Hello,

We handle parts at night in other firms' furniture and sheet-metal plants, and we build and mend our own equipment. Panels still go from machine to machine by hand, and we can't find the people. Please design us a collaborative robot arm with a vacuum gripper on a driving platform. We would build 50 a year.

The panels are smooth, at least 600 x 500 mm, and weigh up to 6 kg. They lie flat on benches 0.8 m high, out to 1.1 m from the arm's upright axis. The arm must carry 10 kg at its tool flange, gripper included. We get no compressed air on site. The platform must bear 200 kg, the arm and all else on it included, with room on top for 30 kg of loose parts.

Aisles are tight. With everything that sticks out of it, the platform may be 800 mm wide and 900 mm long, and it must be able to leave a gap sideways. It should drive at 1.5 m/s on level, smooth concrete. Our van ramp takes 250 kg. We need five hours between charges, from our 48 V chargers. If it dies in an aisle, one person must be able to push it away.

People walk there too: stops to EN 60204-1, and a stop button on every side. The arm meets dust and splashes (IP54).

Our tools fit ISO 9409-1-50-4-M6. Our bench stands take an arm foot with four M8 screws on a 170 mm circle and two 8 mm pins 158 mm apart. We want to replace a single joint ourselves.

Parts and labour should stay under 50,000 euros each. We are a sheet-metal and machine shop. We can't pay for large moulds, and nobody here works carbon fibre.

Regards

**Design reasoning**

**What a panel at arm's length asks of the joints**

The worst static case is 10 kg at full stretch. A tool that points down needs two long links and a wrist that can turn it any way, so I take six axes. The links are 612.7 and 571.55 mm, and the last wrist axis lies 119.85 mm further out: 1304 mm in all. A tool tilted outward is worse: it holds the panel 0.26 m beyond the links, at 1.44 m, so the load alone gives the shoulder 10 x 9.81 x 1.44 = 141 N m. By my mass estimate the arm's own weight adds about 115, so the shoulder holds roughly 256 N m and the elbow 122. At the wrists the panel hangs at most 0.26 m off an axis: 26 N m, or about 27 with the wrist's own weight.

One joint size throughout would be simplest to build. But the bought gear, bearing and motor of a shoulder joint weigh 4.5 kg, against 0.9 kg for a wrist's. Three such wrists would add 10.6 kg at about 1.2 m, or 125 N m, and the shoulder's 380 N m would pass even its 330 N m peak. So there are three sizes with one layout: large for base and shoulder, medium for the elbow, small for the wrists.

Each has a frameless 48 V motor, a 100:1 strain wave gear and a crossed roller bearing. The large motor gives 3.8 N m, or 380 at the output before losses; I rate the joint at 280. The elbow is rated at 130 and the wrists at 34.

The brake is a pawl that drops into a four-toothed star when power goes. A quarter turn of the rotor is 0.9° at the joint, but a rigid catch would shock the gear. So the star is clamped between bronze washers by a disc spring and can slip: 1150 N x 0.15 x 2 faces x 13.6 mm = 4.7 N m, or 470 N m at the large joints. An unpowered arm can also be forced off a trapped person, with 470 / 1.3 = 360 N sideways at full stretch, and more when folded or when its weight must be lifted too; whether one person can do it is to be tested.

**An arm that can be taken apart**

A finished arm would save work, but the customer wants to mend it. Each joint is therefore a cartridge that goes into its housing from the output end. Split V clamps join the larger joints, and radial screws the wrists. Housings are sand cast in A356, since milling a T-shaped body from solid wastes most of the block. The links are 6061 tubes, 108 and 85 mm across, bonded to turned ends. Casting a whole link would mean a pattern nearly half a metre long and thicker walls.

With the drives in the cabinet, eighteen motor wires and all the encoder and brake leads would have to twist inside the base. Instead every joint has its own drive board, and only a 48 V supply and one signal lead cross it, through a hollow shaft of 15 or 12.3 mm bore. Lip seals, cap gaskets and rubber bands over the couplings keep splashes out.

**Holding the panel without air**

A hose from the platform would have to wind round six joints. A 24 V pump behind the gripper's centre plate avoids that and is fed from the tool socket. Four 37 mm cups stand 490 x 378 mm apart, so their lips fit on the smallest panel. At 0.6 bar below the room they hold 4 x π x 17² mm² x 0.06 N/mm² = 218 N, against 59 N for a 6 kg panel held flat. Upright it hangs by friction, at 0.5 on 109 N, and oily sheet on less: the tilt allowed must be worked out. Carbon tube would be lighter, but the shop doesn't work it and the price aim is against it: the frame is octagonal aluminium profile with printed PETG joints. Foam cores leave the pump little air to draw.

**Leaving sideways, and staying upright**

Two driven wheels and castors can't leave a gap sideways. Two steered wheels with two castors can, but castors neither drive nor brake, and their contact points wander under the tipping edge. I spend eight motors on four steered modules. Each wheel is 150 mm across and gives 11 N m: 4 x 11 / 0.075 = 587 N. With 200 kg on top the robot weighs about 330 kg, so that is 1.8 m/s². At 1530°/s it drives at 2.0 m/s.

Steering a braked wheel drags it at 27.5 mm from its axis: 809 N x 0.8 x 0.0275 = 18 N m, plus some scrub in the tyre. The 7.5 N m gearmotor gives 7.5 x 64/20 = 24 N m before losses, through a hobbed pinion and gear. A wheel with twice that load needs 36, within the drive's 60 N m peak. A crossed roller bearing takes the wheel's offset load, and a slip ring keeps the wheel's cable from twisting.

The arm stands 226 mm ahead of the middle, for reach. Weight helps against tipping, so I count only 200 kg of the 214 that the parts add up to. Sideways the tipping edge is nearest. With the tyres steered outboard it is 222 mm out, and 200 kg x 9.81 x 0.2225 = 437 N m holds the 256. With the tyres inboard that falls to 329. Ahead, the edge is 262 mm out, and 514 N m must hold the same 256 plus 43.5 kg x 9.81 x 0.226 = 96, because the arm and its load stand off the middle. Ballast at the rear would help there but eats the ramp's limit, so the batteries do that work: all three packs lie behind the middle, and give back (22 x 0.065 + 11 x 0.19) x 9.81 = 35 N m. Two packs would last 2 x 48 x 21 / 550 W = 3.7 h; three give 5.5.

The chassis is welded mostly from laser-cut S235, 6 to 8 mm thick for the main plates. Welding warps it, so four pads under the main plate are faced together afterwards, and the wheels stand in one plane. Sprung modules would need guides and height that I don't have. On smooth concrete the rubber tyres take up the rest.

**Skins without big moulds**

The covers are thermoformed ABS. Each tier has two shapes, each used twice, half a turn apart, so four simple forming tools make eight covers. Above them stands a welded tube frame with flat 5052 panels, extruded edge rails and printed corners. The foot bolts to a milled plate whose boss passes through the deck, so that it clamps on metal and not on paint.

Motors, strain wave gears, bearings, scanners, batteries, controllers and cups are bought. Two scanners at opposite corners look out through a slot all round. Stop buttons ramp the drives down, then open two contactors in series. A backup battery can lift the wheel and steering brakes of a dead robot.

**Building and mending**

The chassis is welded, faced and coated, and takes the bench-built wheel modules from below. Electrics, covers and cabinet follow. A split grommet is pressed into the arm plate round the arm's leads, and the foot goes over it. The arm is coupled from the foot outward, with its leads threaded joint by joint; caps and gripper come last. The low packs slide out sideways with the robot on its wheels. To change a wheel module it must be lifted.

**Check against the brief**

- 10 kg at the flange: to be tested. By calculation the shoulder holds 256 of its 280 N m, the elbow 122 of 130 and the wrists 27 of 34. But the link masses are estimates, and the elbow has only 6% in hand; past 130 it needs a larger gear.
- Reach: met, √(1.184² - 0.233²) + 0.12 = 1.28 m against 1.1, over a 0.8 m bench.
- Panels: met while held flat; the cups span 527 x 415 mm. A gripper of about 3 kg and the panel make 9 kg.
- 200 kg on the platform: to be tested. Eight posts carry 250 N each on average, which is little. But the stretched arm weighs on one corner, and more so in a hard stop, so the wheel gearmotors are ordered with output bearings for 1.7 kN, twice the even share once the larger chassis brings the 330 kg to 350.
- 30 kg on the 3 mm lid: it offers 600 x 447 mm; sag to be tested.
- Size: met by the platform, 720 x 818 mm over the stop buttons, and 780 x 888 with the larger chassis that tipping asks for. The gripper misses it: as drawn it reaches 174 + 351 = 525 mm from the middle, not 400. The folded pose must turn wrist 3 by 90°, for 174 + 212 = 386.
- Leaving sideways: met, it takes 90° of steering and the wheels have 180°.
- 1.5 m/s: met, 2.0 m/s with the arm folded. With it out I limit the drive to 0.3 m/s. Whether it can fold with a panel in its grip is to be tested.
- 250 kg: not shown yet; the parts add up to 214 kg without the cables, or about 235 with the larger chassis, whose three steel plates, 20.6 mm thick together, each grow by 0.13 m²; cables and larger covers must be added, and all is to be weighed. With 20 mm of ground clearance, the kinks at the ramp's ends are to be tested. Between the wheels, 25 mm clears a crest of 11°, or under 10° with the larger chassis, so the customer must tell me the ramp's angle.
- Five hours: 5.5 on paper at 550 W, which leaves little for ageing: under 91% of their capacity the packs must be changed, or larger ones bought; to be tested.
- 48 V: met by the packs; whether the chargers suit LiFePO4 and the 58 V, 15 A socket is still to be asked.
- Pushing by hand: to be tested.
- Stops: a button on each side, met. Behaviour to EN 60204-1 is to be tested.
- IP54: to be tested. The cable hole under the foot opens into a ventilated cabinet, whose dust would get into the arm's base, so a split rubber grommet closes it round the three leads. Above it they have 0.24 m in which to twist by up to a turn either way; whether they do so freely is to be tested.
- Tool face and foot pattern: met, four M6 on 50 mm, and four M8 on 170 mm with 8 mm pins 158 mm apart.
- Replacing one joint: met by the layout.
- 50,000 euros: not costed; parts, tools and hours must be priced before release. Aluminium profile, shared cover shapes and flat panels serve it. The small moulds for the joint caps are hard to justify at 50 robots, so I must compare printed ones.
- Carbon fibre: none. Large moulds: no large injection moulds; the covers' four forming tools are large but simple, and not costed.

The weak spot is tipping. A hard stop of a loaded shoulder could reach about 420 N m by estimate. Against that stand 437 sideways and 514 + 35 - 96 = 453 ahead, which is little in hand and is to be tested. The brake clutch slips only at 470, more than either. So the arm works only with the tyres outboard, and a loaded tool stays under 1 m/s. That isn't enough, so safe standing in a hard stop is missed: the chassis must grow until the wheels stand 50 mm further out at each side and 35 mm at each end, which gives 200 kg x 9.81 x 0.2725 = 535 N m sideways and 583 + 35 - 96 = 522 ahead. At a friction of 0.2 the clutch would hold 627, so its slip torque must be kept under 522. The added steel, 21 kg, comes out of the 36 kg left on the ramp, and the longer wheelbase makes the ramp's kinks harder to pass. Still to be worked out is the room round the cabinet's corner posts. The cabinet can't widen by as much as the chassis, or it would measure 820 mm over its stop buttons. And with the posts where they are, the steering motors would run 15 mm into the top plate's ends, and two screws and the lead of each scanner would come under a post. The joints have no hard stops, and the wide gripper would strike the wrist before the joints reach their ends, so the controller must keep them apart.

The model that follows doesn't have the larger chassis yet: that holds up the release, and the covers' forming tools wait for it.

design.py (build123d, millimetres) builds the pieces and their assembly, and ends with product, the parts list, where each made piece names the folder of its shop programs. Its other words: bodies: what moves as one, the first standing still; joins: how the copies of a body hold; joints: a tree, each at 0 in the pose drawn; stops: copies that meet at the end of a range; loops: pins that close a linkage; couples: gears, screws, belts and cables; rolls: how it runs on the floor; cables: drawn only; order: each copy with the way it comes from, and how far; show: about six seconds of the product at work; along: threaded on before the wire is fixed; carries: the load of its use; yearly: how many are made in a year; spec: the ratings, loads, sizes and flows of such a product; drives: what moves each axis; tools: tool points with their payload. Part 1 of 5:

FILE: design.py
"""Mobile manipulator: a platform on four steered wheels, a cabinet, a six-axis arm and a vacuum frame."""
import math
from dataclasses import dataclass
from functools import cache
from typing import NamedTuple

from build123d import *


# ---------------------------------------------------------------- stock
SHEET, PLATE_3, PLATE_5, PLATE_6, PLATE_8, PLATE_19 = 1.9, 3.04, 4.76, 6.35, 7.94, 19.05
TUBE, TUBE_WALL, TUBE_CORNER = 38.1, 3, 4
PITCH = {3: 0.5, 4: 0.7, 5: 0.8, 6: 1.0, 8: 1.25}
TAP_DRILL = {3: 2.5, 4: 3.3, 5: 4.2, 6: 5.0, 8: 6.8}
CLEAR = {3: 3.4, 4: 4.5, 5: 5.5, 6: 6.6, 8: 9.0}
HEAD = {3: 5.5, 4: 7, 5: 8.5, 6: 10, 8: 13}  # ISO 4762
G18, G18_PITCH, INSERT = 9.7, 0.9, (12, 8)  # ISO 228 G1/8, and the knurl and length of its brass insert for plastics
INSERT_MELT, INSERT_SUMP = 0.5, 1.5  # a heat-set insert's hole is so much narrower than its knurl, and so much deeper than it is long
PILOT_PLAY, GEAR_PLAY, SPIGOT_PLAY, GLUE_GAP, PRESS = 0.02, 0.01, 0.04, 0.04, 0.01  # on the radius
EDGE_BREAK = 0.3  # on the cut edges that a hand meets

# ---------------------------------------------------------------- platform covers
WIDTH, LENGTH, CORNER, SHOULDER = 680, 750, 24, 20
SKIRT_Z, BAND_Z = (25, 165), (197, 325)
COVER_WALL = 3
COVER_DRAFT = 1.2  # the walls lean in to leave the forming tool
SKIRT_FLANGE, BAND_FLANGE = 55, 24
SEAM_X, SEAM_Y, SEAM, STRIP = 168, 217, 11, 10
SEAM_SCREW, SKIRT_SCREW_Z, BAND_SCREW_Z = 13, (33, 135), (206, 286)
LUG_IN, LUG_Z = 57, 40
SLITS, SLIT_Y, SLIT = ((-191, -71), (-61, 65)), -338, 6
BUTTON_HOLE, FRONT_BUTTON, SIDE_BUTTON_Z = 22.3, (230, 258), 515

# ---------------------------------------------------------------- chassis
FLOOR_Z, MAIN_Z, TOP_Z = 25, 232, 324  # undersides of the first two, top of the third
FLOOR_TOP, MAIN_TOP = FLOOR_Z + PLATE_8, MAIN_Z + PLATE_6
BULKHEAD_Y, BULKHEAD_HALF, WEB_X, WEB_END = 155, 260, 92, 310
WHEEL_WELL, MID_POST_Y = 97, 122
BRACKET_WIDTH, LUG_WIDTH = 50, 24
HATCH_Y, HATCH, CABLE_SLOT, SLOT_Z = 218, (160, 70, 12), (150, 26, 10), MAIN_Z - 24
LEAD_BUSH, SCANNER_BUSH = 10, 20
SCANNER_AT, SCANNER_R, SCANNER_HOOD = (283, -316), 40, 28
SCANNER_SCREWS, SCANNER_LEAD = [(x, side * y) for x, y in ((-33, 30), (-18, 19)) for side in (-1, 1)], (-24, 0)
BATTERY, BATTERY_TOE, BATTERY_PLUG, BATTERY_SCREW = (260, 170, 160), (18, 4), (44, 50, 26), (140, 65)  # the toe's length and thickness; the plug's recess
BATTERY_AT, SHELF_BATTERY_Y = (150, 65), 190  # behind the middle, against the arm's weight
KEEPER_Y, KEEPER_STEM, KEEPER_HEAD, KEEPER_PLAY = 40, 8, (17, 12), 0.5
RAIL_LENGTH, RAIL_Z, RAIL_SCREW = 176, 130, 80  # EN 60715 rail, 35 x 7.5
ON_RAIL = {"Safety controller": (0, -22, (90, 96, 120)), "Network switch": (0, 48, (36, 100, 85)),  # rail, place along it, size
           "First contactor": (1, -49, (44, 80, 95)), "Second contactor": (1, -4, (44, 80, 95)), "Fuse block": (1, 45, (52, 86, 75)),
           "Precharge relay": (2, -56, (22.5, 90, 100)), "Speed monitor": (2, -21, (45, 96, 120)), "Backup battery": (2, 36, (63, 100, 120))}
SHELF_RAIL_AT, RESISTOR, RESISTOR_AT = (186, 130), (50, 29, 16), (-140, 160)
DRIVE, DRIVE_AT = (110, 75, 30), [(x, y) for y in (-55, 55) for x in (-195, 195)]
COMPUTER, COMPUTER_AT = (170, 120, 50), (0, -80)
CONVERTER, CONVERTER_AT = (160, 98, 38), (0, 80)
RECEIVER, RECEIVER_AT, RECEIVER_Z, RECEIVER_SCREW, COIL_NOTCH = (130, 90, 24), (0, 305), 20, (86, 30), (79, 240)  # the notch's half width and start
BRANCH_FUSES, BRANCH_FUSES_AT = (104, 36, 40), (0, 326)
BREAKERS, BREAKERS_AT = (104, 36, 44), (0, -326)
CONTROLLER, CONTROLLER_AT = (451, 168, 150), (0, -50)
SHELF, SHELF_TONGUE, EAR = (620, 400), (92, 342), 8
LIGHT, LIGHT_IN = (300, 12, 8), 26

# ---------------------------------------------------------------- wheel module
MODULE_X, MODULE_Y = 195, 262
WHEEL_R, WHEEL_WIDTH, WHEEL_IN, TYRE, WHEEL_RIM, WHEEL_WEB = 75, 45, 5, 15, 5, (33, 41)
HUB_PILOT, HUB_CIRCLE, TYRE_GROOVES, TYRE_KEY, TYRE_PEGS = 10, 18, (7, 33), (5, 2), 12  # the grooves' width and depth hold for the pegs too
LEG_Y, LEG_HALF, LEG_SCREW, GEARBOX_R, MOTOR_CIRCLE = -16, 50, 41, 32, 41
TURNTABLE_R, TURNTABLE_Z, SLEW_Z, STEER_BORE = 54, (153, 166), (168, 183), 13
SLEW_R, SLEW_SPLIT, SLEW_BORE, SLEW_OUTER_CIRCLE, SLEW_INNER_CIRCLE = 47.5, 32.5, 17.5, 41.5, 22.5  # RU66
SLEW_SINK, TURNTABLE_SINK = (8, 4.4), (7.5, 6)
MODULE, GEAR_TEETH, PINION_TEETH, BACKLASH, GEAR_Z = 1.5, 64, 20, 0.12, (197, 211)
PINION_X, PINION_BORE, KEY = MODULE * (GEAR_TEETH + PINION_TEETH) / 2, 12, 4
PAD_THICK, PAD_BORE, PAD_MOUTH = 4.5, 44, 20  # as faced after welding; half the width of its opening at the nose
MODULE_TOP = MAIN_Z - PAD_THICK
CASE_Z, CASE_FLOOR, CASE_R, CASE_NOSE, CASE_WALL = (181, MODULE_TOP - PLATE_8), 192, 58, 31, 5
CASE_SCREWS, CASE_PINS, CASE_EAR = [(22, -57), (76, -33), (76, 33), (22, 57)], [(52, -42), (52, 42)], 8
STEER_MOTOR_R, STEER_PILOT, STEER_CIRCLE = 26, 16, 20
SLIP_RING_R, SLIP_RING_HEIGHT, SLIP_RING_FLANGE, SLIP_RING_CIRCLE, SLIP_RING_PIN = 18, 50, (26, 3), 22, (16.2, 3)  # the flange's radius and thickness; the driving pin's place and its hole
READER_X, READER_SCREW, READER_LEAD = -36, 22, (-38, 0)

# ---------------------------------------------------------------- cabinet
DECK_Z, CABINET, CABINET_R, CABINET_FOOT_Z, CORNER_SPLIT_Z = 607, (323, 358), 22, 326, 455
CABINET_TOP, LINING, CORNER_LEG = DECK_Z - PLATE_3, 8, 50
FRAME_X, FRAME_Y = (half - LINING - TUBE / 2 for half in CABINET)  # middles of the posts
ARM_PLATE, ARM_PLATE_Y, ARM_PLATE_THICK, ARM_BOSS = 134, (-314, -98), 19, (92, 3.5)  # the boss's radius and height
BEARER_SLEEVE, SLEEVE_SPIGOT = 20, (18, 2)
FRAME_TOP, FOOT_PLATE, FOOT_SCREW = CABINET_TOP - ARM_PLATE_THICK, 76, 39
BEARER_X, CROSS_Y, BEARER_SCREW_Y = 115, -117, (-290, -160)
PANEL_IN, PANEL_TOP, PANEL_R = 23.5, 581, 20
PANEL_TOP_SCREW, PANEL_SIDE_SCREW, PANEL_SCREW_Z = 67, 36.5, (361, 538, 567)
RAIL_BOTTOM, RAIL_LEG, RAIL_LEG_THICK = 550, 42, 5
DECK_IN, DECK_R, DECK_SPLIT, DECK_SCREW_IN, DECK_SCREW_END = 23, 10, -112, 35, 62
DECK_REAR_SCREW = (88, -124)
HOOD_AT, HOOD_BASE, HOOD_HEIGHT, HOOD_REACH, HOOD_BLEND, HOOD_WINDOW = (268, -205), (40, 96, 11), 39, 29, 2, (22, 56)
HOOD_SCREWS, HOOD_TOP_SCREWS, HOOD_SEAT, HOOD_TOP_SEAT, HOOD_MOUTH = [(10, -23), (10, 23)], [(-15, -37), (-15, 37)], 13, 32, (14, 32)
FAN, FAN_AT, FAN_SCREW, KEY_AT, CHARGE_AT, RELEASE_AT = (92, 25), (150, 480), 41.25, (-150, 515), (-210, 450), (-210, 515)  # in the rear panel

# ---------------------------------------------------------------- arm
ARM_Y, SHOULDER_HEIGHT, UPPER_ARM, FOREARM = -226, 180.7, 612.7, 571.55
ELBOW_OFFSET, WRIST_1_OFFSET, WRIST_2_OFFSET, TOOL_OFFSET = 137, 135.15, 119.85, 116.55
POSE = (1, 116, 110, 45, -89, 89.5)  # each housing against its output flange
RIM_SLOPE, GASKET, CAP_WALL, BRANCH_STEP = 16, 0.8, 2.2, 0.6
V_DEPTH, V_LAND, SPIGOT, BAND_THICK, BAND_SEAT, CLAMP_GAP = 2.5, 1, 3, 1.3, 0.9, 1
SLEEVE, WRIST_SCREWS, DOWEL = 4.5, 6, (4, 8)
FOOT_R, FOOT_RIM, FOOT_CIRCLE, FOOT_SEAT, FOOT_POCKET, FOOT_HOLLOW, FOOT_LOBES = 95, 22, 85, 16, 24, 70, 30
FOOT_PIN_CIRCLE, FOOT_PIN, FOOT_PIN_DEPTH, FOOT_PIN_SLOT, FOOT_PLUG, FOOT_PLUG_Z, FOOT_SPOT = 79, 8, 10.5, 11, 11, 8, (18, 2)
UPPER_TUBE, UPPER_WALL, FOREARM_TUBE, FOREARM_WALL = 107.95, 3.2, 85, 2.5
TUBE_SPIGOT, SPIGOT_WALL, BOND_LINE = 30, 3, 0.3
UPPER_ROOT, UPPER_HEAD, FOREARM_ROOT, FOREARM_HEAD = 42, 22, 36, 18
TOOL_BOSS, TOOL_STEP, TOOL_RECESS, TOOL_CIRCLE, TOOL_PIN, TOOL_THICK = 31.5, 6.5, 15.75, 25, 6, 18  # ISO 9409-1-50-4-M6
TOOL_SOCKET_Z, TOOL_SOCKET_THREAD, TOOL_PLUG, TOOL_GAP, TOOL_WEB = 28, (8, 1), (16, 18), 2, 8  # M8 x 1 of IEC 61076-2-104; the angled plug's two legs
SENSOR_R, SENSOR_HEIGHT, SENSOR_HUB, SENSOR_PILOT, SENSOR_CIRCLES, SENSOR_SEAT, SENSOR_PIN = 29, 18, 22, 11, (17.5, 25), 8, 3
BOARD_HOLE, BOARD_FLAT, BOARD_THICK, STANDOFF, STANDOFF_CIRCLE = 10.2, 31, 1.6, 13, 23.5
STAR_ROOT, STAR_TIP, STAR_TEETH, STAR_TOOTH, BRAKE_ANGLE, READER_ANGLE, EAR_AT = 15, 18.5, 4, 34, 122, 240, (22.5, 8)  # a tooth's angle
PAWL_AT, PAWL_TIP, PAWL_TOOTH, PAWL_BOSS, PAWL_BORE, PAWL_SWING, PAWL_PLAY = (17.3, -16), 16.2, 4, 4.6, 5, 12, 0.1
PAWL_FORK, POST_SHANK, POST_HEAD = (14.2, 17.5, 2.3, 4), (4, 4.3), (7.5, 1.5)  # the fork's root, end, slot and half width
SOLENOID, SOLENOID_X, SOLENOID_EARS = (12, 20, 11), 33, (23.7, (21, 42))  # the ears' circle and angles
PLUNGER, PLUNGER_ROD, PLUNGER_PIN = (5, 12), 3, 2
FRICTION, CLUTCH_SLOT, DISC_SPRING, NUT_Z, NUT, NUT_PITCH, NUT_PINS = 0.76, 4, 1, 5, 3, 0.75, 15  # the brake's slip clutch
RING_R, RING, OUTPUT_RING_Z, SHAFT_BUSH, SHAFT_SEAL, SHAFT_STOP = 17, 2, 8.6, (1, 5), 3, 2
SHAFT_PLAY = 0.015  # on the radius: the hollow shafts are ground to f7, for their plain bushes of ISO 3547
WAVE_FLAT, CUP_SEAT, SPLINE_SPIGOT, LEAD_SLOT, BALL_TRACK = 0.5, 1.5, 2.5, (7, 18), 0.4
RATIO, BAND_STRETCH = 100, {True: 0.015, False: 0.01}  # over a clamp, and in the groove of a wrist coupling


@dataclass(frozen=True)
class JointSize:
    """One size of arm joint. z runs along its axis toward the cap, from the axis of the branch, which points along x."""
    name: str
    r: float  # housing
    wall: float
    out: float  # to the middle of the band at the output
    band: float
    branch: float  # to the middle of the band on the branch
    rim: float
    top: float
    cap_screws: tuple  # (angle, length)
    neck: float  # coupling; this and all below
    pilot: float
    clamp_screw: int
    seal: float
    race_r: float  # crossed roller bearing
    race_h: float
    mount_circle: float
    ledge: float
    spline_r: float  # strain wave gear
    spline_h: float
    gear_h: float
    gear_circle: float
    cup_r: float
    wave_h: float
    screw: int
    count: int
    cup_screw: int
    cup_circle: float
    flange_screw: int
    flange_circle: float
    stator_r: float  # motor
    rotor_r: float
    stack: float
    winding: float
    bearing: tuple  # name, bore, outside, width
    tube: float  # hollow shaft, nominal
    tube_bore: float
    tube_seal: float
    star: float  # brake
    spring: tuple  # thickness, free height, newtons as set

    clamped = property(lambda s: s.clamp_screw > 0)
    z_end = property(lambda s: s.band / 2 - s.out)
    z_race = property(lambda s: s.z_end + s.seal + 1)
    z_ledge = property(lambda s: s.z_race + s.race_h)
    z_gear = property(lambda s: s.z_ledge + s.gear_h)
    flange = property(lambda s: s.screw - 0.5)  # thickness of the bearing plate's and the can's flange
    z_stator = property(lambda s: s.z_gear + s.flange + 4)
    z_stator_top = property(lambda s: s.z_stator + s.stack + 2 * s.winding)
    z_rear = property(lambda s: s.z_stator_top + 1)  # undersides of the rotor's bearings
    z_front = property(lambda s: s.z_gear + 1.5)
    z_can = property(lambda s: s.z_rear + s.bearing[3] + 2.1)
    z_nut = property(lambda s: s.z_can + NUT_Z)
    z_star = property(lambda s: s.z_nut - DISC_SPRING - FRICTION - s.star)
    z_clutch = property(lambda s: s.z_star - FRICTION)
    z_bush = property(lambda s: s.z_can - SHAFT_BUSH[1] - 1)
    z_wave = property(lambda s: s.z_gear - 3 - s.wave_h)  # the rotor shaft's end
    z_shaft_top = property(lambda s: s.z_can + OUTPUT_RING_Z + RING)
    z_board = property(lambda s: s.z_can + STANDOFF)
    tube_ground = property(lambda s: s.tube - 2 * SHAFT_PLAY)
    journal = property(lambda s: s.bearing[1] / 2)
    seat = property(lambda s: s.bearing[2] / 2)
    can_r = property(lambda s: s.stator_r + 2.5)
    cap_circle = property(lambda s: s.r - s.wall - 1.6)
    dowel_r = property(lambda s: s.pilot + 5)
    clamp_r = property(lambda s: s.neck + V_DEPTH + 0.9 + CLEAR[s.clamp_screw] / 2)
    clamp_seat = property(lambda s: 3 * s.clamp_screw + 1)  # of the screw's head, from the split

    def rim_z(self, x):
        return self.rim + x * math.tan(math.radians(RIM_SLOPE))


LARGE = JointSize("Large", r=75.5, wall=4.5, out=90, band=13, branch=86, rim=61, top=96,
                  cap_screws=((30, 16), (-30, 16), (90, 25), (-90, 25), (150, 35), (-150, 35)),
                  neck=59, pilot=50, clamp_screw=5, seal=5, race_r=70, race_h=18, mount_circle=64, ledge=12,
                  spline_r=55, spline_h=20, gear_h=44, gear_circle=50, cup_r=41, wave_h=13, screw=5, count=8,
                  cup_screw=8, cup_circle=20, flange_screw=8, flange_circle=34,
                  stator_r=42.5, rotor_r=27, stack=40, winding=5, bearing=("6805", 25, 37, 7),
                  tube=17, tube_bore=15.06, tube_seal=25, star=1.9, spring=(0.9, 1.5, 1150))
MEDIUM = JointSize("Medium", r=58.5, wall=4, out=68, band=12, branch=69, rim=47, top=75,
                   cap_screws=((45, 16), (-45, 16), (135, 30), (-135, 30)),
                   neck=45, pilot=36, clamp_screw=4, seal=4, race_r=54, race_h=15, mount_circle=49.5, ledge=10,
                   spline_r=42.5, spline_h=16, gear_h=37, gear_circle=37.5, cup_r=32, wave_h=10, screw=4, count=8,
                   cup_screw=6, cup_circle=15, flange_screw=6, flange_circle=24.5,
                   stator_r=31, rotor_r=21, stack=28, winding=4, bearing=("6804", 20, 32, 7),
                   tube=14, tube_bore=12.29, tube_seal=20, star=1.9, spring=(0.8, 1.55, 580))
SMALL = JointSize("Small", r=45, wall=3.5, out=58, band=10, branch=WRIST_1_OFFSET - 58, rim=35, top=58,
                  cap_screws=((60, 16), (-60, 16), (180, 25)),
                  neck=38, pilot=38, clamp_screw=0, seal=3, race_r=41.5, race_h=12, mount_circle=38.4, ledge=8,
                  spline_r=35, spline_h=14, gear_h=33.5, gear_circle=31, cup_r=25.5, wave_h=8, screw=3, count=6,
                  cup_screw=5, cup_circle=13.5, flange_screw=4, flange_circle=22.5,
                  stator_r=25, rotor_r=15.5, stack=14, winding=3.5, bearing=("6704", 20, 27, 4),
                  tube=14, tube_bore=12.29, tube_seal=20, star=1.52, spring=(0.4, 1.25, 120))
SHORT_BRANCH = WRIST_2_OFFSET - SMALL.out
ELBOW_LEG = ELBOW_OFFSET - MEDIUM.out
FOOT_HEIGHT = SHOULDER_HEIGHT - LARGE.out
TOOL_LENGTH = TOOL_OFFSET - SMALL.out
UPPER_TUBE_LENGTH = UPPER_ARM - LARGE.branch - MEDIUM.branch - UPPER_ROOT - UPPER_HEAD
FOREARM_TUBE_LENGTH = FOREARM - ELBOW_LEG - SMALL.branch - FOREARM_ROOT - FOREARM_HEAD

# ---------------------------------------------------------------- vacuum frame
BAR, BAR_WALL, BAR_HALF, BAR_Y, BAR_Z, CROSS_X = 40, 1.5, 351, 189, 39, 113  # octagon, across flats
SOCKET, SOCKET_PLAY, LIP = 45, 0.3, 2
TEE_HALF, TEE_STEM, TEE_FLOOR, TEE_BLEND, END_CAP, END_WALL = 51, 74, 24, 6, 43, 3
CUP_X, HOLDER_WIDTH, HOLDER_BOSS, HOLDER_BLEND, CUP_R, CUP_HEIGHT, CUP_RIBS, AIR_HOLE = 245, 27, (11, 38), 6, 18.5, 28, 8, 8
PLATE_HALF, PLATE_FLAT, PLATE_WAIST, PLATE_RAMP, PLATE_BEND, PLATE_TIP = 52, 66, 31, 35, 4, (14, 12)  # what the taper takes from each corner of a lip
INLET_WIDTH, INLET_BOSS, FITTING = 34, (12, 14), 17.5
HOSE, FEED_SIDE, CORE_PLAY, DUCT = 4, -1, 0.3, 6
PUMP, PUMP_OFFSET, PUMP_FOOT, PUMP_PAD, PUMP_SCREW, PUMP_SEAL = (84, 50, 42), (-12 * FEED_SIDE, -7.5), 4, (24, 54, 17), 21, (16, 2, 1.6)  # the seal's diameter, thickness and seat


# ================================================================ features
UP, DOWN = (0, 0, 1), (0, 0, -1)
ON_BASE = (Align.CENTER, Align.CENTER, Align.MIN)


class Bore(NamedTuple):
    """A hole from its mouth along a direction. kind: drill, point (it ends in the drill's cone), tap, ream, or flat (a counterbore). sink: a countersink's diameter. fine: a fine thread's pitch."""
    at: tuple
    d: float
    depth: float
    kind: str = "drill"
    along: tuple = DOWN
    through: bool = True
    sink: float = 0
    fine: float = 0


def polar(r, angle):
    return r * math.cos(math.radians(angle)), r * math.sin(math.radians(angle))


def circle_of(r, count, start=0):
    return [polar(r, start + 360 * k / count) for k in range(count)]


def turn_xy(point, angle):
    return tuple(Vector(*point).rotate(Axis.Z, angle))[:2]


def bores(points, z, *sizes, **words):
    return [Bore((x, y, z), *sizes, **words) for x, y in points]


def radial_bores(r, z, *sizes, **words):
    return [Bore((x, y, z), *sizes, along=(-x / r, -y / r, 0), **words) for x, y in circle_of(r, WRIST_SCREWS, 30)]


@cache
def hole_shape(d, depth, kind, through, sink):
    """Along z from its mouth. A blind thread has three pitches of core hole under it."""
    r, end = d / 2, depth + 0.5 * through
    mouth = [(sink / 2, -1), (sink / 2, 0), (r, sink / 2 - r)] if sink else [(r, -1)]
    floor = [(TAP_DRILL[d] / 2, end), (TAP_DRILL[d] / 2, end + 3 * PITCH[d]), (0, end + 3 * PITCH[d])] if kind == "tap" and not through else [(0, end + 0.3 * d * (kind == "point"))]
    return Solid.revolve(Face(Wire.make_polygon([(x, 0, z) for x, z in [(0, -1), *mouth, (r, end), *floor]])), 360, Axis.Z)


def drill(holes):
    """Cuts the holes into the part that is being built, one size at a time."""
    for size in dict.fromkeys((h.d, h.kind) for h in holes):
        add([hole_shape(h.d, h.depth, h.kind, h.through, h.sink).moved(Plane(h.at, z_dir=h.along).location) for h in holes if (h.d, h.kind) == size], mode=Mode.SUBTRACT)


def outline(points, plane=Plane.XY):
    """A closed sketch through (u, v) corners. A third number rounds the corner, or chamfers it if it is negative."""
    with BuildSketch() as sketch:
        with BuildLine():
            Polyline([p[:2] for p in points], close=True)
        make_face()
        for u, v, size in (p for p in points if len(p) > 2):
            corner = sketch.vertices().sort_by_distance((u, v, 0))[0]
            fillet(corner, size) if size > 0 else chamfer(corner, -size)
    face = sketch.face()
    return plane * (face if face.normal_at().Z > 0 else -face)


def half_section(points):
    return outline(points, Plane.XZ)


def ring(inner, outer, z0, z1, edge=0):
    """The half section of a plain ring, with its edges broken if edge is given."""
    return [(r, z, -edge) if edge and r else (r, z) for r, z in ((inner, z0), (outer, z0), (outer, z1), (inner, z1))]


def turned(points, holes=()):
    with BuildPart() as piece:
        revolve(half_section(points), Axis.Z)
        if holes:
            drill(holes)
    return piece.part


def plate(face, thickness, holes=()):
    with BuildPart() as piece:
        extrude(face, thickness, dir=UP)
        if holes:
            drill(holes)
    return piece.part


def octagon(across, plane):
    with BuildSketch() as sketch:
        RegularPolygon(across / 2, 8, major_radius=False, rotation=22.5)
    return plane * sketch.face()


def bent_strip(corners, thickness, radius):
    """The section of a bent strip: corners lie on its underside, radius is the inside radius of each bend."""
    ways = [(Vector(b) - Vector(a)).normalized() for a, b in zip(corners, corners[1:])]
    under, over = [], []
    for corner, before, after in zip(corners, [ways[0], *ways], [*ways, ways[-1]]):
        middle = (before + after).normalized()
        far = Vector(corner) + Vector(-middle.Y, middle.X) * thickness / middle.dot(before)
        turn = before.cross(after).Z
        radii = [] if abs(turn) < 1e-6 else [radius + thickness, radius][::1 if turn > 0 else -1]
        under.append((*corner, *radii[:1]))
        over.append((far.X, far.Y, *radii[1:]))
    return under + over[::-1]


# ================================================================ screws and pins
@cache
def cap_screw(d, length):
    """ISO 4762."""
    with BuildPart() as screw:
        revolve(half_section([(0, -length), (d / 2, -length, -0.1 * d), (d / 2, 0), (HEAD[d] / 2, 0), (HEAD[d] / 2, d, -0.08 * d), (0, d)]), Axis.Z)
        with BuildSketch(Plane.XY.offset(d)):
            RegularPolygon({3: 2.5, 4: 3, 5: 4, 6: 5, 8: 6}[d] / 2, 6, major_radius=False)
        extrude(amount=-0.55 * d, mode=Mode.SUBTRACT)
    return screw.part


@cache
def button_screw(d, length):
    """ISO 7380."""
    r, height = {4: 3.8, 5: 4.75, 6: 5.25}[d], 0.55 * d
    with BuildPart() as screw:
        with BuildSketch(Plane.XZ):
            with BuildLine():
                Polyline((0.4 * d, height), (0, height), (0, -length), (0.4 * d, -length), (d / 2, 0.1 * d - length), (d / 2, 0), (r, 0), (r, 0.15 * height))
                RadiusArc((r, 0.15 * height), (0.4 * d, height), -d)
            make_face()
        revolve(axis=Axis.Z)
        with BuildSketch(Plane.XY.offset(height)):
            RegularPolygon({4: 2.5, 5: 3, 6: 4}[d] / 2, 6, major_radius=False)
        extrude(amount=-0.6 * height, mode=Mode.SUBTRACT)
    return screw.part


@cache
def flush_screw(d, length):
    """ISO 10642."""
    with BuildPart() as screw:
        revolve(half_section([(0, -length), (d / 2, -length, -0.1 * d), (d / 2, -0.62 * d), (1.12 * d, 0), (0, 0)]), Axis.Z)
        with BuildSketch():
            RegularPolygon({3: 2, 4: 2.5}[d] / 2, 6, major_radius=False)
        extrude(amount=-0.44 * d, mode=Mode.SUBTRACT)
    return screw.part


@cache
def bush(hole, length, wall=1.5):
    """A rubber grommet, drawn a little larger than its hole."""
    r = hole / 2
    return turned([(r - wall, -length), (r + 0.2, -length, -0.4), (r + 0.2, 0), (r + 2, 0), (r + 2, 1.5), (r - wall, 1.5, 0.8)])


@cache
def liner(width, height, corner, depth):
    """Rubber edging round an opening for cables."""
    with BuildPart() as edging:
        for grow, amount in ((0.15, -depth), (3, 1.5)):
            with BuildSketch():
                RectangleRounded(width + 2 * grow, height + 2 * grow, corner + grow)
                RectangleRounded(width - 2.4, height - 2.4, corner - 1.2, mode=Mode.SUBTRACT)
            extrude(amount=amount)
    return edging.part


@cache
def dowel(d, length):
    """ISO 2338."""
    return turned(ring(0, d / 2, 0, length, 0.4))


# ================================================================ couplings: z = 0 in the middle of the band, the male side above
def branch_frame(reach):
    return Pos(reach, 0, 0) * Rot(0, 90, 0)


def female_rim(s):
    """From the housing's skin in to the pilot bore's mouth."""
    if s.clamped:
        return [(s.r, -s.band / 2), (s.neck, -s.band / 2), (s.neck, -V_LAND - V_DEPTH), (s.neck + V_DEPTH, -V_LAND), (s.neck + V_DEPTH, 0), (s.pilot, 0, -0.4)]
    return [(s.r, -s.band / 2), (s.r - BAND_SEAT, -s.band / 2), (s.r - BAND_SEAT, SLEEVE), (s.pilot, SLEEVE, -0.4), (s.pilot, -SLEEVE), (s.pilot - 4, -SLEEVE)]


def male_rim(s):
    """From the spigot's end out to the neck."""
    spigot = s.pilot - SPIGOT_PLAY
    if s.clamped:
        return [(spigot, -SPIGOT, -0.5), (spigot, 0), (s.neck + V_DEPTH, 0), (s.neck + V_DEPTH, V_LAND), (s.neck, V_LAND + V_DEPTH)]
    return [(spigot, -SLEEVE, -0.5)]


def throat(s):
    return s.pilot if s.clamped else s.pilot - 4


def female_holes(s):
    if s.clamped:
        return [Bore((s.dowel_r, 0, 0), DOWEL[0], DOWEL[1] / 2 + 0.5, "ream", through=False)]
    return radial_bores(s.r - BAND_SEAT, 0, CLEAR[3], s.r - BAND_SEAT - s.pilot, sink=7)


def male_holes(s):
    if s.clamped:
        return [Bore((s.dowel_r, 0, 0), DOWEL[0], DOWEL[1] / 2, "ream", UP, False)]
    return radial_bores(s.pilot, 0, 3, 9, "tap")


def placed(holes, place):
    """The same holes in another frame."""
    plane = Plane(place)
    exact = lambda v: tuple(round(c, 6) for c in v)
    return [h._replace(at=exact(plane.from_local_coords(h.at)), along=exact(plane.from_local_coords(h.along) - plane.origin)) for h in holes]


def clamp_profile(s):
    inner, root, half = s.neck + 0.4, s.neck + V_DEPTH + 0.3, s.band / 2 - 0.7
    flank = lambda r: V_LAND + V_DEPTH - (r - s.neck)
    return [(inner, -half), (s.r - BAND_SEAT, -half, -0.4), (s.r - BAND_SEAT, half, -0.4), (inner, half),
            (inner, flank(inner)), (root, flank(root)), (root, -flank(root)), (inner, -flank(inner))]


def clamp_holes(s):
    d = s.clamp_screw
    return [Bore((s.clamp_r, CLAMP_GAP, 0), CLEAR[d], s.clamp_seat - CLAMP_GAP, along=(0, 1, 0)), Bore((-s.clamp_r, CLAMP_GAP, 0), d, 2.2 * d, "tap", (0, 1, 0), False)]


def clamp_pocket(s):
    """The width of the pocket for the screw's head. It leaves two cheeks, which take the lug's bending."""
    return HEAD[s.clamp_screw] + 0.5


@cache
def clamp_half(s):
    """Two halves, head to tail, draw the V rims of a coupling together."""
    with BuildPart() as half:
        revolve(half_section(clamp_profile(s)), Axis.Z)
        split(bisect_by=Plane.XZ.offset(-CLAMP_GAP), keep=Keep.BOTTOM)
        with BuildSketch(Plane.XZ.offset(-s.clamp_seat)):
            with Locations((s.clamp_r + 10, 0)):
                SlotCenterToCenter(20, clamp_pocket(s))
        extrude(amount=-s.r, mode=Mode.SUBTRACT)
        drill(clamp_holes(s))
    return half.part


def band_bore(s):
    return round((s.r - BAND_SEAT) * (1 - BAND_STRETCH[s.clamped]), 1)


@cache
def band(s):
    """The rubber band that covers a coupling. It is drawn unstretched, so its bore lies in its seat."""
    return turned(ring(band_bore(s), s.r - BAND_SEAT + BAND_THICK, 0.4 - s.band / 2, s.band / 2 - 0.4))


# ================================================================ joint housing and cap
def rim_plane(s, lift=0):
    return Plane((0, 0, s.rim + lift), x_dir=(math.cos(math.radians(RIM_SLOPE)), 0, math.sin(math.radians(RIM_SLOPE))), z_dir=(-math.sin(math.radians(RIM_SLOPE)), 0, math.cos(math.radians(RIM_SLOPE))))


def cap_screw_points(s):
    return [polar(s.cap_circle, angle) for angle, _ in s.cap_screws]


def along_branch(r, length):
    return Solid.make_cylinder(r, length, Plane((0, 0, 0), x_dir=(0, 0, -1), z_dir=(1, 0, 0)))


@cache
def housing_skin(s, reach):
    """Barrel and branch with the blend between them, the barrel longer than the finished housing."""
    end, long = reach - s.band / 2, 2 * s.r
    with BuildPart() as skin:
        Cylinder(s.r, 2 * long, rotation=(0, 0, 180))
        add(along_branch(s.r - BRANCH_STEP, long))
        fillet([e for e in skin.edges() if e.geom_type == GeomType.BSPLINE], 0.3 * s.r)
        limit = [(0, -long), (3 * s.r, -long), (3 * s.r, end - 1.5 * s.r), (s.r + 0.3, end), (0, end)]
        add(turned(limit).rotate(Axis.Y, 90), mode=Mode.INTERSECT)
        add(Solid.make_cylinder(s.r, 2 * long, Plane((0, 0, -long), x_dir=(-1, 0, 0))))
    return skin.part


def ledge_r(s):
    return s.spline_r + 0.4


@cache
def housing_room(s, reach):
    """What the sand core leaves hollow above the ledge, round the bosses of the cap screws."""
    inner, floor, end = s.r - s.wall, s.z_ledge + s.ledge, reach - s.band / 2 - 5
    with BuildPart() as room:
        add(Solid.make_cylinder(inner, 2 * s.r, Plane((0, 0, floor), x_dir=(-1, 0, 0))))
        add(along_branch(inner - BRANCH_STEP, end))
        split(bisect_by=Plane.XY.offset(floor))
        if end > s.r + 5:
            add(along_branch(inner - BRANCH_STEP, end) - Cylinder(s.r + 1, 3 * s.r, mode=Mode.PRIVATE))
        for x, y in cap_screw_points(s):
            with Locations((x, y, s.rim_z(x) - 13)):
                Cylinder(4, s.r * 2, align=ON_BASE, mode=Mode.SUBTRACT)
    return room.part


def mount_holes(s):
    return bores(circle_of(s.mount_circle, s.count, 180 / s.count), s.z_ledge, s.screw, s.ledge, "tap", UP)


def cap_screw_holes(s):
    """A small spot face squares each boss for the drill."""
    points = [(x, y, s.rim_z(x)) for x, y in cap_screw_points(s)]
    return [Bore(p, 4, 0.8, "flat", through=False) for p in points] + [Bore((x, y, z - 0.8), 3, 7.5, "tap", through=False) for x, y, z in points]


def housing_bore(s):
    return [(0, s.z_end - 1), (s.race_r, s.z_end - 1), (s.race_r, s.z_ledge), (ledge_r(s), s.z_ledge), (ledge_r(s), s.z_ledge + s.ledge + 1), (0, s.z_ledge + s.ledge + 1)]


@cache
def housing(s, reach):
    rim = female_rim(s)
    root = -s.band / 2 - 1
    with BuildPart() as shell:
        add(housing_skin(s, reach))
        split(bisect_by=Plane.XY.offset(s.z_end))
        split(bisect_by=rim_plane(s), keep=Keep.BOTTOM)
        add(turned([(0, root), (rim[1][0], root), *rim[2:], (throat(s), root + 0.5), (0, root + 0.5)]).moved(branch_frame(reach)))
        add(housing_room(s, reach), mode=Mode.SUBTRACT)
        add(turned(ring(0, throat(s), root - 5, 0)).moved(branch_frame(reach)), mode=Mode.SUBTRACT)
        if not s.clamped:
            add(turned(ring(0, s.pilot, -SLEEVE, 0)).moved(branch_frame(reach)), mode=Mode.SUBTRACT)
        revolve(half_section(housing_bore(s)), Axis.Z, mode=Mode.SUBTRACT)
        drill(mount_holes(s) + cap_screw_holes(s) + placed(female_holes(s), branch_frame(reach)))
    return shell.part


# Rows of a cap, from its bead to its crown: share of the height, slant, share of the radius, shift toward the branch.
CAP_ROWS = ((0.47, 10, 0.985, 0.01), (0.74, 6, 0.945, 0.025), (0.9, 3.2, 0.875, 0.04), (0.96, 2, 0.78, 0.055))
BEAD = 2.5


def slanted_ring(r, z, slant, shift=0):
    """The ellipse on a slanted plane that is a circle when seen along z."""
    angle = math.radians(slant)
    plane = Plane((shift, 0, z), x_dir=(math.cos(angle), 0, math.sin(angle)), z_dir=(-math.sin(angle), 0, math.cos(angle)))
    return Face(Wire([Edge.make_ellipse(r / math.cos(angle) + 1e-4, r, plane)]))


def cap_dome(s, inset, start):
    rings = [slanted_ring(s.r + 0.4 - inset, s.rim + GASKET + start, RIM_SLOPE)]
    for k, (height, slant, share, shift) in enumerate(CAP_ROWS):
        lean = math.radians(90 * (k + 0.7) / (len(CAP_ROWS) - 0.3))
        rings.append(slanted_ring(s.r * share - inset * math.cos(lean), s.rim + height * (s.top - s.rim) - inset * math.sin(lean), slant, s.r * shift))
    return rings


def cap_floor(s, angle, length):
    """The height at which a cap screw's head bears."""
    return s.rim_z(polar(s.cap_circle, angle)[0]) + length - 7


def cap_slot(s, angle, width, z0, z1):
    """A round-ended prism with a degree of draft, from a cap screw out through the wall."""
    with BuildPart() as prism:
        with BuildSketch(Plane.XY.offset(z0).rotated((0, 0, angle))):
            with Locations((s.cap_circle + 8, 0)):
                SlotCenterToCenter(16, width)
        extrude(amount=z1 - z0, taper=-1)
    return prism.part


@cache
def cap_skin(s):
    with BuildPart() as skin:
        loft([slanted_ring(s.r + 1.2, s.rim + GASKET, RIM_SLOPE), slanted_ring(s.r + 1.1, s.rim + GASKET + BEAD, RIM_SLOPE)])
        loft(cap_dome(s, 0, BEAD - 1))
        for angle, length in s.cap_screws:
            add(cap_slot(s, angle, 6.2, cap_floor(s, angle, length), s.top + 1), mode=Mode.SUBTRACT)
    return skin.part


@cache
def cap_room(s):
    with BuildPart() as room:
        loft(cap_dome(s, CAP_WALL, -1))
        for angle, length in s.cap_screws:
            add(cap_slot(s, angle, 9.4 - length / 30, cap_floor(s, angle, length) - length, s.top + 1), mode=Mode.SUBTRACT)
    return room.part


def cap_pins(s):
    """The cored holes of the cap screws."""
    return [Solid.make_cone(1.7 + length / 100, 1.7, length, Plane((*polar(s.cap_circle, angle), cap_floor(s, angle, length) + 0.5 - length))) for angle, length in s.cap_screws]


@cache
def cap(s):
    with BuildPart() as shell:
        add(cap_skin(s))
        add(cap_room(s), mode=Mode.SUBTRACT)
        add(cap_pins(s), mode=Mode.SUBTRACT)
    return shell.part


def gasket_face(s):
    """Lies on the slanted rim, so it is longer along x; the cap squeezes it by a fifth."""
    stretch = 1 / math.cos(math.radians(RIM_SLOPE))
    ears = [(x * stretch, y) for x, y in cap_screw_points(s)]
    with BuildSketch() as sketch:
        Ellipse((s.r - 0.2) * stretch, s.r - 0.2)
        Ellipse((s.r - s.wall) * stretch, s.r - s.wall, mode=Mode.SUBTRACT)
        with Locations(ears):
            Circle(4.2)
        fillet([v for v in sketch.vertices() if abs(math.hypot(v.X / stretch, v.Y) - s.r + s.wall) < 0.01 and abs(v.Y) > 0.01], 1.5)
        with Locations(ears):
            Circle(2.1, mode=Mode.SUBTRACT)
    return sketch.face()


@cache
def gasket(s):
    return plate(gasket_face(s), GASKET + 0.2)


# ================================================================ joint cartridge
def gear_points(s):
    return circle_of(s.gear_circle, s.count)


def cup_points(s):
    return circle_of(s.cup_circle, s.count)


def cup_boss(s):
    return s.cup_circle + HEAD[s.cup_screw] / 2


def spline_seat(s):
    return s.cup_r + 2


def race_profile(s, r, play):
    """The raceway of the crossed rollers."""
    middle, size = s.z_race + s.race_h / 2, s.race_h / 6 + play
    return [(r, middle - size), (r + size, middle), (r, middle + size)]


def outer_race_holes(s):
    return (bores(circle_of(s.mount_circle, s.count, 180 / s.count), s.z_ledge, CLEAR[s.screw], s.screw + 1)
            + bores(gear_points(s), s.z_gear - s.spline_h, s.screw, 2.5 * s.screw, "tap", through=False))


@cache
def outer_race(s):
    inner, body, flange, top = spline_seat(s), s.mount_circle - HEAD[s.screw] / 2 - 0.5, s.z_ledge - s.screw - 1, s.z_gear - s.spline_h
    outer = s.race_r - PILOT_PLAY
    return turned([(inner, s.z_race + 1), (body, s.z_race + 1), (body, flange), (outer, flange), (outer, s.z_ledge, -0.5), (s.spline_r, s.z_ledge), (s.spline_r, top), (inner, top, -0.4),
                   *race_profile(s, inner, -0.3)[::-1]], outer_race_holes(s))


def inner_race_holes(s):
    return (bores(cup_points(s), s.z_ledge - CUP_SEAT, s.cup_screw, s.race_h - CUP_SEAT, "tap")
            + bores(circle_of(s.flange_circle, 6, 30), s.z_race, s.flange_screw, s.race_h, "tap", UP))


def race_bore(s):
    return math.ceil(s.tube / 2 + 2)


@cache
def inner_race(s):
    """Its bore centres the output flange, and its recess the flexspline."""
    outer, floor = s.cup_r + 1.5, s.z_ledge - CUP_SEAT
    return turned([(race_bore(s), s.z_race, -0.4), (outer, s.z_race), *race_profile(s, outer, 0), (outer, s.z_ledge), (cup_boss(s), s.z_ledge, -0.3), (cup_boss(s), floor), (race_bore(s), floor)],
                  inner_race_holes(s))


@cache
def flexspline(s):
    boss, low, top = cup_boss(s) - GEAR_PLAY, s.z_ledge - CUP_SEAT, s.z_gear - 2.5
    return turned([(race_bore(s), low), (boss, low, -0.3), (boss, s.z_ledge + 3), (s.cup_r, s.z_ledge + 3), (s.cup_r, top), (s.cup_r - 0.8, top),
                   (s.cup_r - 0.8, s.z_ledge + 4), (race_bore(s), s.z_ledge + 4)], bores(cup_points(s), s.z_ledge + 4, CLEAR[s.cup_screw], 4 + CUP_SEAT))


def spline_pilot(s):
    return s.cup_r + 2.5


@cache
def circular_spline(s):
    """Its spigot centres it in the output bearing's outer ring."""
    low, inner, spigot = s.z_gear - s.spline_h, s.cup_r + 0.2, spline_seat(s) - GEAR_PLAY
    return turned([(inner, low - SPLINE_SPIGOT), (spigot, low - SPLINE_SPIGOT, -0.4), (spigot, low), (s.spline_r, low), (s.spline_r, s.z_gear),
                   (spline_pilot(s), s.z_gear, -0.3), (spline_pilot(s), s.z_gear - 2.2), (inner, s.z_gear - 2.2)], bores(gear_points(s), s.z_gear, CLEAR[s.screw], s.spline_h))


@cache
def wave_generator(s):
    """Its hub is ordered with two flats in the bore, and a seat for the grease seal."""
    top, bore, outer, seat = s.z_gear - 3, rotor_stub(s) + PRESS, s.cup_r - 0.9, s.tube_seal / 2
    low = top - s.wave_h
    with BuildPart() as generator:
        revolve(half_section([(bore, low - 0.2), (seat, low - 0.2), (seat, low - 0.2 - SHAFT_SEAL, -0.3), (bore + 4, low - 0.2 - SHAFT_SEAL), (bore + 4, low + 3), (outer - 8, low + 3), (outer - 8, low),
                              (outer, low, -0.5), (outer, top), (bore, top, -0.25)]), Axis.Z)
        with Locations((0, 0, low)), PolarLocations(bore - WAVE_FLAT + PILOT_PLAY, 2):
            Box(1, 8, s.wave_h - 0.5, align=(Align.MIN, Align.CENTER, Align.MIN))
    return generator.part


@cache
def shaft_seal(s):
    """Turns with the wave generator; its lip on the hollow shaft keeps the gear's grease from the brake and the encoders."""
    high, lip, case = -0.2, s.tube / 2 - 0.2, s.tube_seal / 2 + 0.1
    low = high - SHAFT_SEAL
    return turned([(lip, low), (lip + 0.6, low), (lip + 1.2, high - 1), (case - 1, high - 1), (case - 1, low), (case, low), (case, high), (lip + 0.8, high), (lip, low + 1)])


def bearing_plate_profile(s):
    z, top, lip = s.z_gear, s.z_gear + s.flange, s.seat - 1.6
    hub = s.z_front + s.bearing[3]
    return [(lip, z - 1.5), (spline_pilot(s) - PILOT_PLAY, z - 1.5, -0.4), (spline_pilot(s) - PILOT_PLAY, z), (s.spline_r, z), (s.spline_r, top),
            (s.stator_r - SPIGOT_PLAY, top), (s.stator_r - SPIGOT_PLAY, top + 2.5, -0.4), (s.seat + 2.2, top + 2.5), (s.seat + 2.2, hub), (s.seat - PRESS / 2, hub, -0.3), (s.seat - PRESS / 2, s.z_front), (lip, s.z_front)]


def bearing_plate_holes(s):
    return bores(gear_points(s), s.z_gear + s.flange, CLEAR[s.screw], s.flange)


@cache
def bearing_plate(s):
    """Carries the rotor's front bearing, and centres the motor can on the gear."""
    return turned(bearing_plate_profile(s), bearing_plate_holes(s))


def motor_can_profile(s):
    low, lip, roof = s.z_gear + s.flange, s.seat - 1.6, s.z_rear
    stop = s.z_stator + s.winding + s.stack
    return [(s.stator_r, low, -0.4), (s.spline_r, low), (s.spline_r, low + s.flange), (s.can_r, low + s.flange), (s.can_r, s.z_can, -0.5), (lip, s.z_can), (lip, s.z_can - 1.5),
            (s.seat, s.z_can - 1.5), (s.seat, roof, -0.3), (s.stator_r - 1, roof), (s.stator_r - 1, stop), (s.stator_r, stop)]


def ear_points(angle):
    return [turn_xy((EAR_AT[0], side * EAR_AT[1]), angle) for side in (-1, 1)]


STANDOFF_POINTS = circle_of(STANDOFF_CIRCLE, 3, 60)
SOLENOID_POINTS = [polar(SOLENOID_EARS[0], angle) for angle in SOLENOID_EARS[1]]
CAN_SCREW_POINTS = [turn_xy(p, BRAKE_ANGLE) for p in SOLENOID_POINTS] + ear_points(READER_ANGLE)


def lead_slot(s):
    """The motor's leads pass here with their plug on."""
    with BuildSketch() as sketch:
        with Locations((s.stator_r - 5.5, 0)):
            SlotOverall(LEAD_SLOT[1], LEAD_SLOT[0], rotation=90)
    return sketch.face()


def motor_can_holes(s):
    return (bores(gear_points(s), s.z_gear + s.flange, CLEAR[s.screw], s.flange, along=UP)
            + bores(STANDOFF_POINTS + CAN_SCREW_POINTS, s.z_can, 3, 6.5 if s.clamped else 7.5, "tap", through=False)
            + bores([turn_xy(PAWL_AT, BRAKE_ANGLE)], s.z_can, POST_SHANK[0], POST_SHANK[1] + 0.2, "ream", through=False))


@cache
def motor_can(s):
    with BuildPart() as can:
        revolve(half_section(motor_can_profile(s)), Axis.Z)
        extrude(Pos(0, 0, s.z_rear) * lead_slot(s), s.z_can - s.z_rear, dir=UP, mode=Mode.SUBTRACT)
        drill(motor_can_holes(s))
    return can.part


@cache
def stator(s):
    inner, outer = s.rotor_r + 0.4, s.stator_r - GLUE_GAP
    low, high = s.z_stator + s.winding, s.z_stator + s.winding + s.stack
    return turned([(inner + 1.5, s.z_stator, -1), (outer - 2, s.z_stator, -1), (outer - 2, low), (outer, low), (outer, high, -0.3), (outer - 2, high), (outer - 2, s.z_stator_top, -1),
                   (inner + 1.5, s.z_stator_top, -1), (inner + 1.5, high), (inner, high), (inner, low), (inner + 1.5, low)])


def magnet_seat(s):
    return s.journal + (1.3 if s.clamped else 1)


@cache
def rotor(s):
    low = s.z_stator + s.winding
    return turned(ring(magnet_seat(s) + GLUE_GAP, s.rotor_r, low, low + s.stack, 0.4))


def rotor_stub(s):
    return s.journal - 0.5


def bush_seat(s):
    return s.tube / 2 + SHAFT_BUSH[0]


def rotor_shaft_profile(s):
    journal, stub, bore, collar, wave = s.journal + PRESS / 2, rotor_stub(s), s.tube / 2 + 0.5, s.z_stator + s.winding, s.z_gear - 3
    low, top, front = wave - s.wave_h, s.z_nut + NUT, s.z_front + s.bearing[3]
    return [(bore, low), (stub, low, -0.3), (stub, wave), (journal, wave, -0.2), (journal, front), (magnet_seat(s), front), (magnet_seat(s), collar - 2), (s.journal + 3, collar - 2),
            (s.journal + 3, collar), (magnet_seat(s), collar), (magnet_seat(s), s.z_rear, -0.2), (journal, s.z_rear), (journal, s.z_clutch, -0.1), (stub, s.z_clutch), (stub, top, -0.3),
            (bush_seat(s), top, -0.3), (bush_seat(s), s.z_bush), (bore, s.z_bush)]


@cache
def rotor_shaft(s):
    """Two flats drive the wave generator. The other end is threaded for the clutch nut, and a slot across it drives the friction washers."""
    with BuildPart() as shaft:
        revolve(half_section(rotor_shaft_profile(s)), Axis.Z)
        with Locations((0, 0, s.z_clutch)):
            Box(2 * s.r, CLUTCH_SLOT, STANDOFF, align=ON_BASE, mode=Mode.SUBTRACT)
        with Locations((0, 0, s.z_gear - 3)), PolarLocations(rotor_stub(s) - WAVE_FLAT, 2):
            Box(3, 2 * s.r, s.wave_h + 1, align=(Align.MIN, Align.CENTER, Align.MAX), mode=Mode.SUBTRACT)
    return shaft.part

@cache
def shaft_bush(s):
    """Inside the rotor's rear bearing, it carries the hollow shaft's end and so the output's encoder ring."""
    return turned(ring(s.tube / 2 + PILOT_PLAY, bush_seat(s) + 2 * PRESS, 0, SHAFT_BUSH[1], 0.3))


@cache
def ball_bearing_ring(s, outer):
    width, inner, ball = s.bearing[3], s.journal + 0.316 * (s.seat - s.journal), BALL_TRACK
    race = lambda r: [(r, 0), (r, width / 2 - ball), (r + ball, width / 2), (r, width / 2 + ball), (r, width)]
    return turned(race(inner + 0.05) + [(s.seat, width, -0.3), (s.seat, 0, -0.3)] if outer else race(inner) + [(s.journal, width, -0.3), (s.journal, 0, -0.3)])


@cache
def wave_washer(s):
    """Preloads the rotor's bearings; 1.5 high when free, drawn at its fitted height."""
    return turned(ring(s.seat - (2.4 if s.clamped else 2), s.seat - 0.3, s.z_can - 2.1, s.z_can - 1.5))


def star_face(s):
    """Its flanks are undercut so far that they lie flat on the pawl's tooth, and can't push it out."""
    flank = [turn_xy((r, PAWL_TOOTH / 2), -STAR_TOOTH / 2) for r in (STAR_ROOT - 1, STAR_TIP - 0.1)]
    tooth = outline([flank[0], (*flank[1], 0.3), (flank[1][0], -flank[1][1], 0.3), (flank[0][0], -flank[0][1])])
    with BuildSketch() as sketch:
        Circle(STAR_ROOT)
        with PolarLocations(0, STAR_TEETH, BRAKE_ANGLE + 180 / STAR_TEETH):
            add(tooth)
        Circle(rotor_stub(s) + 0.1, mode=Mode.SUBTRACT)
    return sketch.face()


@cache
def brake_star(s):
    """The pawl drops between its teeth. It has no key: it is held between two friction washers, and slips when it is caught at speed or the arm is forced."""
    return plate(star_face(s), s.star)


def friction_washer_face(s):
    """Two tabs lie in the rotor shaft's slot."""
    with BuildSketch() as sketch:
        Circle(STAR_ROOT)
        Circle(rotor_stub(s) + 0.1, mode=Mode.SUBTRACT)
        with PolarLocations(bush_seat(s) - 0.3, 2):
            Rectangle(3.5, CLUTCH_SLOT - 0.2, align=(Align.MIN, Align.CENTER))
    return sketch.face()


@cache
def friction_washer(s):
    return plate(friction_washer_face(s), FRICTION)


@cache
def clutch_spring(s):
    """A disc spring, drawn at its fitted height."""
    inner, low, thick = rotor_stub(s) + 0.1, s.z_nut - DISC_SPRING, s.spring[0]
    return turned([(inner, s.z_nut - thick), (STAR_ROOT - 0.5, low), (STAR_ROOT, low), (STAR_ROOT, low + thick), (inner + 0.5, s.z_nut), (inner, s.z_nut)])


def nut_hub(s):
    return rotor_stub(s) + 1.5


def clutch_nut_profile(s, bore):
    return [(bore, 0), (RING_R, 0), (RING_R, NUT - RING), (nut_hub(s), NUT - RING), (nut_hub(s), NUT), (bore, NUT)]


NUT_HOLES = bores(circle_of(NUT_PINS, 2), NUT - RING, 2, NUT - RING)


@cache
def clutch_nut(s):
    """Set with a pin spanner to the slip torque, and locked with threadlocker; the motor's encoder ring is then bonded on its hub."""
    return turned(clutch_nut_profile(s, rotor_stub(s)), NUT_HOLES)


@cache
def motor_encoder_ring(s):
    return turned(ring(nut_hub(s) + GLUE_GAP, RING_R, s.z_nut + NUT - RING, s.z_nut + NUT))


@cache
def output_encoder_ring(s):
    return turned(ring(s.tube / 2 + GLUE_GAP, RING_R, s.z_shaft_top - RING, s.z_shaft_top))


def hollow_shaft_length(s):
    return s.z_shaft_top + s.out - flange_face(s) - SHAFT_STOP


@cache
def hollow_shaft(s):
    """Leads the cables through the joint, and brings the output's angle up to its encoder."""
    return turned(ring(s.tube_bore / 2, s.tube_ground / 2, 0, hollow_shaft_length(s)))


@cache
def shaft_grommet(s):
    """Slit, so that it goes round the threaded leads; it keeps them off the hollow shaft's edge."""
    return bush(s.tube_bore, 4, 0.8)


def flange_face(s):
    """Where the heads of the output flange's screws bear."""
    return 0 if s.clamped else 2.5


def output_flange_profile(s):
    """Its pilot in the bearing and the hollow shaft's seat are turned in one chucking."""
    top, bore, neck = s.out + s.z_race, s.tube / 2 + GLUE_GAP, s.neck if s.clamped else s.pilot - SPIGOT_PLAY
    rim, recess, pilot = male_rim(s), s.pilot - (5 if s.clamped else 9), race_bore(s) - GEAR_PLAY
    way, stop, end = s.tube / 2 - 0.9, flange_face(s) + SHAFT_STOP, top + s.race_h - CUP_SEAT - 1
    return [(way, flange_face(s), 1.2), (recess, flange_face(s)), (recess, rim[0][1]), *rim, (neck, top, -0.6), (pilot, top), (pilot, end, -0.4), (bore, end, -0.3), (bore, stop), (way, stop)]


def output_flange_holes(s):
    return bores(circle_of(s.flange_circle, 6, 30), flange_face(s), CLEAR[s.flange_screw], s.out + s.z_race - flange_face(s), along=UP) + male_holes(s)


@cache
def output_flange(s):
    return turned(output_flange_profile(s), output_flange_holes(s))


@cache
def lip_seal(s):
    low, high, lip, case = s.z_end + 0.3, s.z_end + s.seal, s.neck - 0.25, s.race_r + 0.15
    return turned([(lip, low), (case, low), (case, high), (s.race_r - 1.2, high), (s.race_r - 1.2, low + 1.2), (lip + 1.2, low + 1.2), (lip + 0.6, high - 0.8), (lip, high - 0.8)])


def ear_holes():
    return bores(ear_points(0), 2, CLEAR[3], 2)


# The brake lies on the motor can, x pointing out from the axis. The star's force runs through the pawl's pivot into the post, so that the solenoid only lifts the pawl.
FORK_ANGLE = PAWL_SWING / 2
STROKE = 2 * (SOLENOID_X - PAWL_AT[0]) * math.tan(math.radians(FORK_ANGLE))
PLUNGER_AT = (SOLENOID_X, PAWL_AT[1] - STROKE / 2, SOLENOID[2] / 2)  # its pin, while the coil is on
PLUNGER_STOP = 2 - SOLENOID[1] / 2


def pawl_face():
    """About its pivot, as it lies in the star."""
    (x, y), half, (root, end, slot, fork) = PAWL_AT, PAWL_TOOTH / 2, PAWL_FORK
    tip, neck, back = PAWL_TIP - x, STAR_TIP + 1.2 - x, STAR_TIP + 5 - x
    with BuildSketch() as sketch:
        add(outline([(0, 0), (back, 0), (back, -y - half, 3), (back - 2.5, half - y, 1), (tip, half - y, 0.3), (tip, -y - half, 0.3), (neck, -y - half, 0.5), (-2, PAWL_BOSS - 1)]))
        Circle(PAWL_BOSS)
        with Locations(Rot(0, 0, FORK_ANGLE)):
            add(outline([(0, -fork), (end, -fork, 1.5), (end, fork, 1.5), (0, fork)]))
            with Locations((root + 5, 0)):
                SlotOverall(10, slot, mode=Mode.SUBTRACT)
    return sketch.face()


PAWL_HOLES = bores([(0, 0)], PLATE_3, PAWL_BORE, PLATE_3, "ream")


@cache
def make_brake_pawl():
    return plate(pawl_face(), PLATE_3, PAWL_HOLES)


def brake_post_profile():
    shank, journal, head, top = POST_SHANK[0] / 2 + PRESS, PAWL_BORE / 2 - 0.05, POST_HEAD[0] / 2, PLATE_3 + 3 * PAWL_PLAY
    return [(0, -POST_SHANK[1]), (shank, -POST_SHANK[1], -0.4), (shank, 0), (journal, 0), (journal, top), (head, top), (head, top + POST_HEAD[1]), (0, top + POST_HEAD[1])]


@cache
def make_brake_post():
    """Pressed into the can up to its shoulder; its head keeps the pawl on."""
    return turned(brake_post_profile())


def along_plunger(d, y0, y1):
    return Solid.make_cylinder(d / 2, y1 - y0, Plane((SOLENOID_X, y0, PLUNGER_AT[2]), z_dir=(0, 1, 0)))


@cache
def make_brake_solenoid():
    """An open frame on a foot. Its coil and its return spring are not drawn."""
    (x0, y0), (x1, y1), wall = *SOLENOID_POINTS, SOLENOID_X - SOLENOID[0] / 2
    with BuildPart() as solenoid:
        extrude(outline([(wall, y0 - 3), (wall, SOLENOID[1] / 2), (x1 + 2, y1 + 4.2, 3), (x1 - 4.2, y1 + 1, 3), (x0 - 2, y0 - 3, 2)]), 2)
        with Locations((SOLENOID_X, 0)):
            Box(*SOLENOID, align=ON_BASE)
        add([along_plunger(PLUNGER[0] + 0.1, PLUNGER_STOP, PLUNGER_STOP + PLUNGER[1] + STROKE), along_plunger(PLUNGER_ROD + 0.1, -SOLENOID[1], 0)], mode=Mode.SUBTRACT)
        drill(bores(SOLENOID_POINTS, 2, CLEAR[3], 2))
    return solenoid.part


@cache
def make_brake_plunger():
    """Drawn pushed out, as it is while the arm has power. Without power its spring draws it in, and the pin in its rod swings the pawl into the star."""
    x, y, z = PLUNGER_AT
    with BuildPart() as plunger:
        add([along_plunger(PLUNGER[0], PLUNGER_STOP, PLUNGER_STOP + PLUNGER[1]), along_plunger(PLUNGER_ROD, y - PLUNGER_PIN, 0)])
        with Locations((x, y, 0.5)):
            Cylinder(PLUNGER_PIN / 2, z + PLUNGER_ROD / 2, align=ON_BASE)
    return plunger.part


@cache
def make_encoder_head():
    """Reads the motor's ring and, above it, the output's."""
    with BuildPart() as head:
        with Locations((EAR_AT[0] + 0.5, 0)):
            Box(7, 22, 2, align=ON_BASE)
        extrude(outline([(19.5, 0), (27, 0), (27, OUTPUT_RING_Z + RING), (RING_R + 0.5, OUTPUT_RING_Z + RING), (RING_R + 0.5, NUT_Z), (19.5, NUT_Z)], Plane.XZ), 4.5, both=True)
        drill(ear_holes())
    return head.part
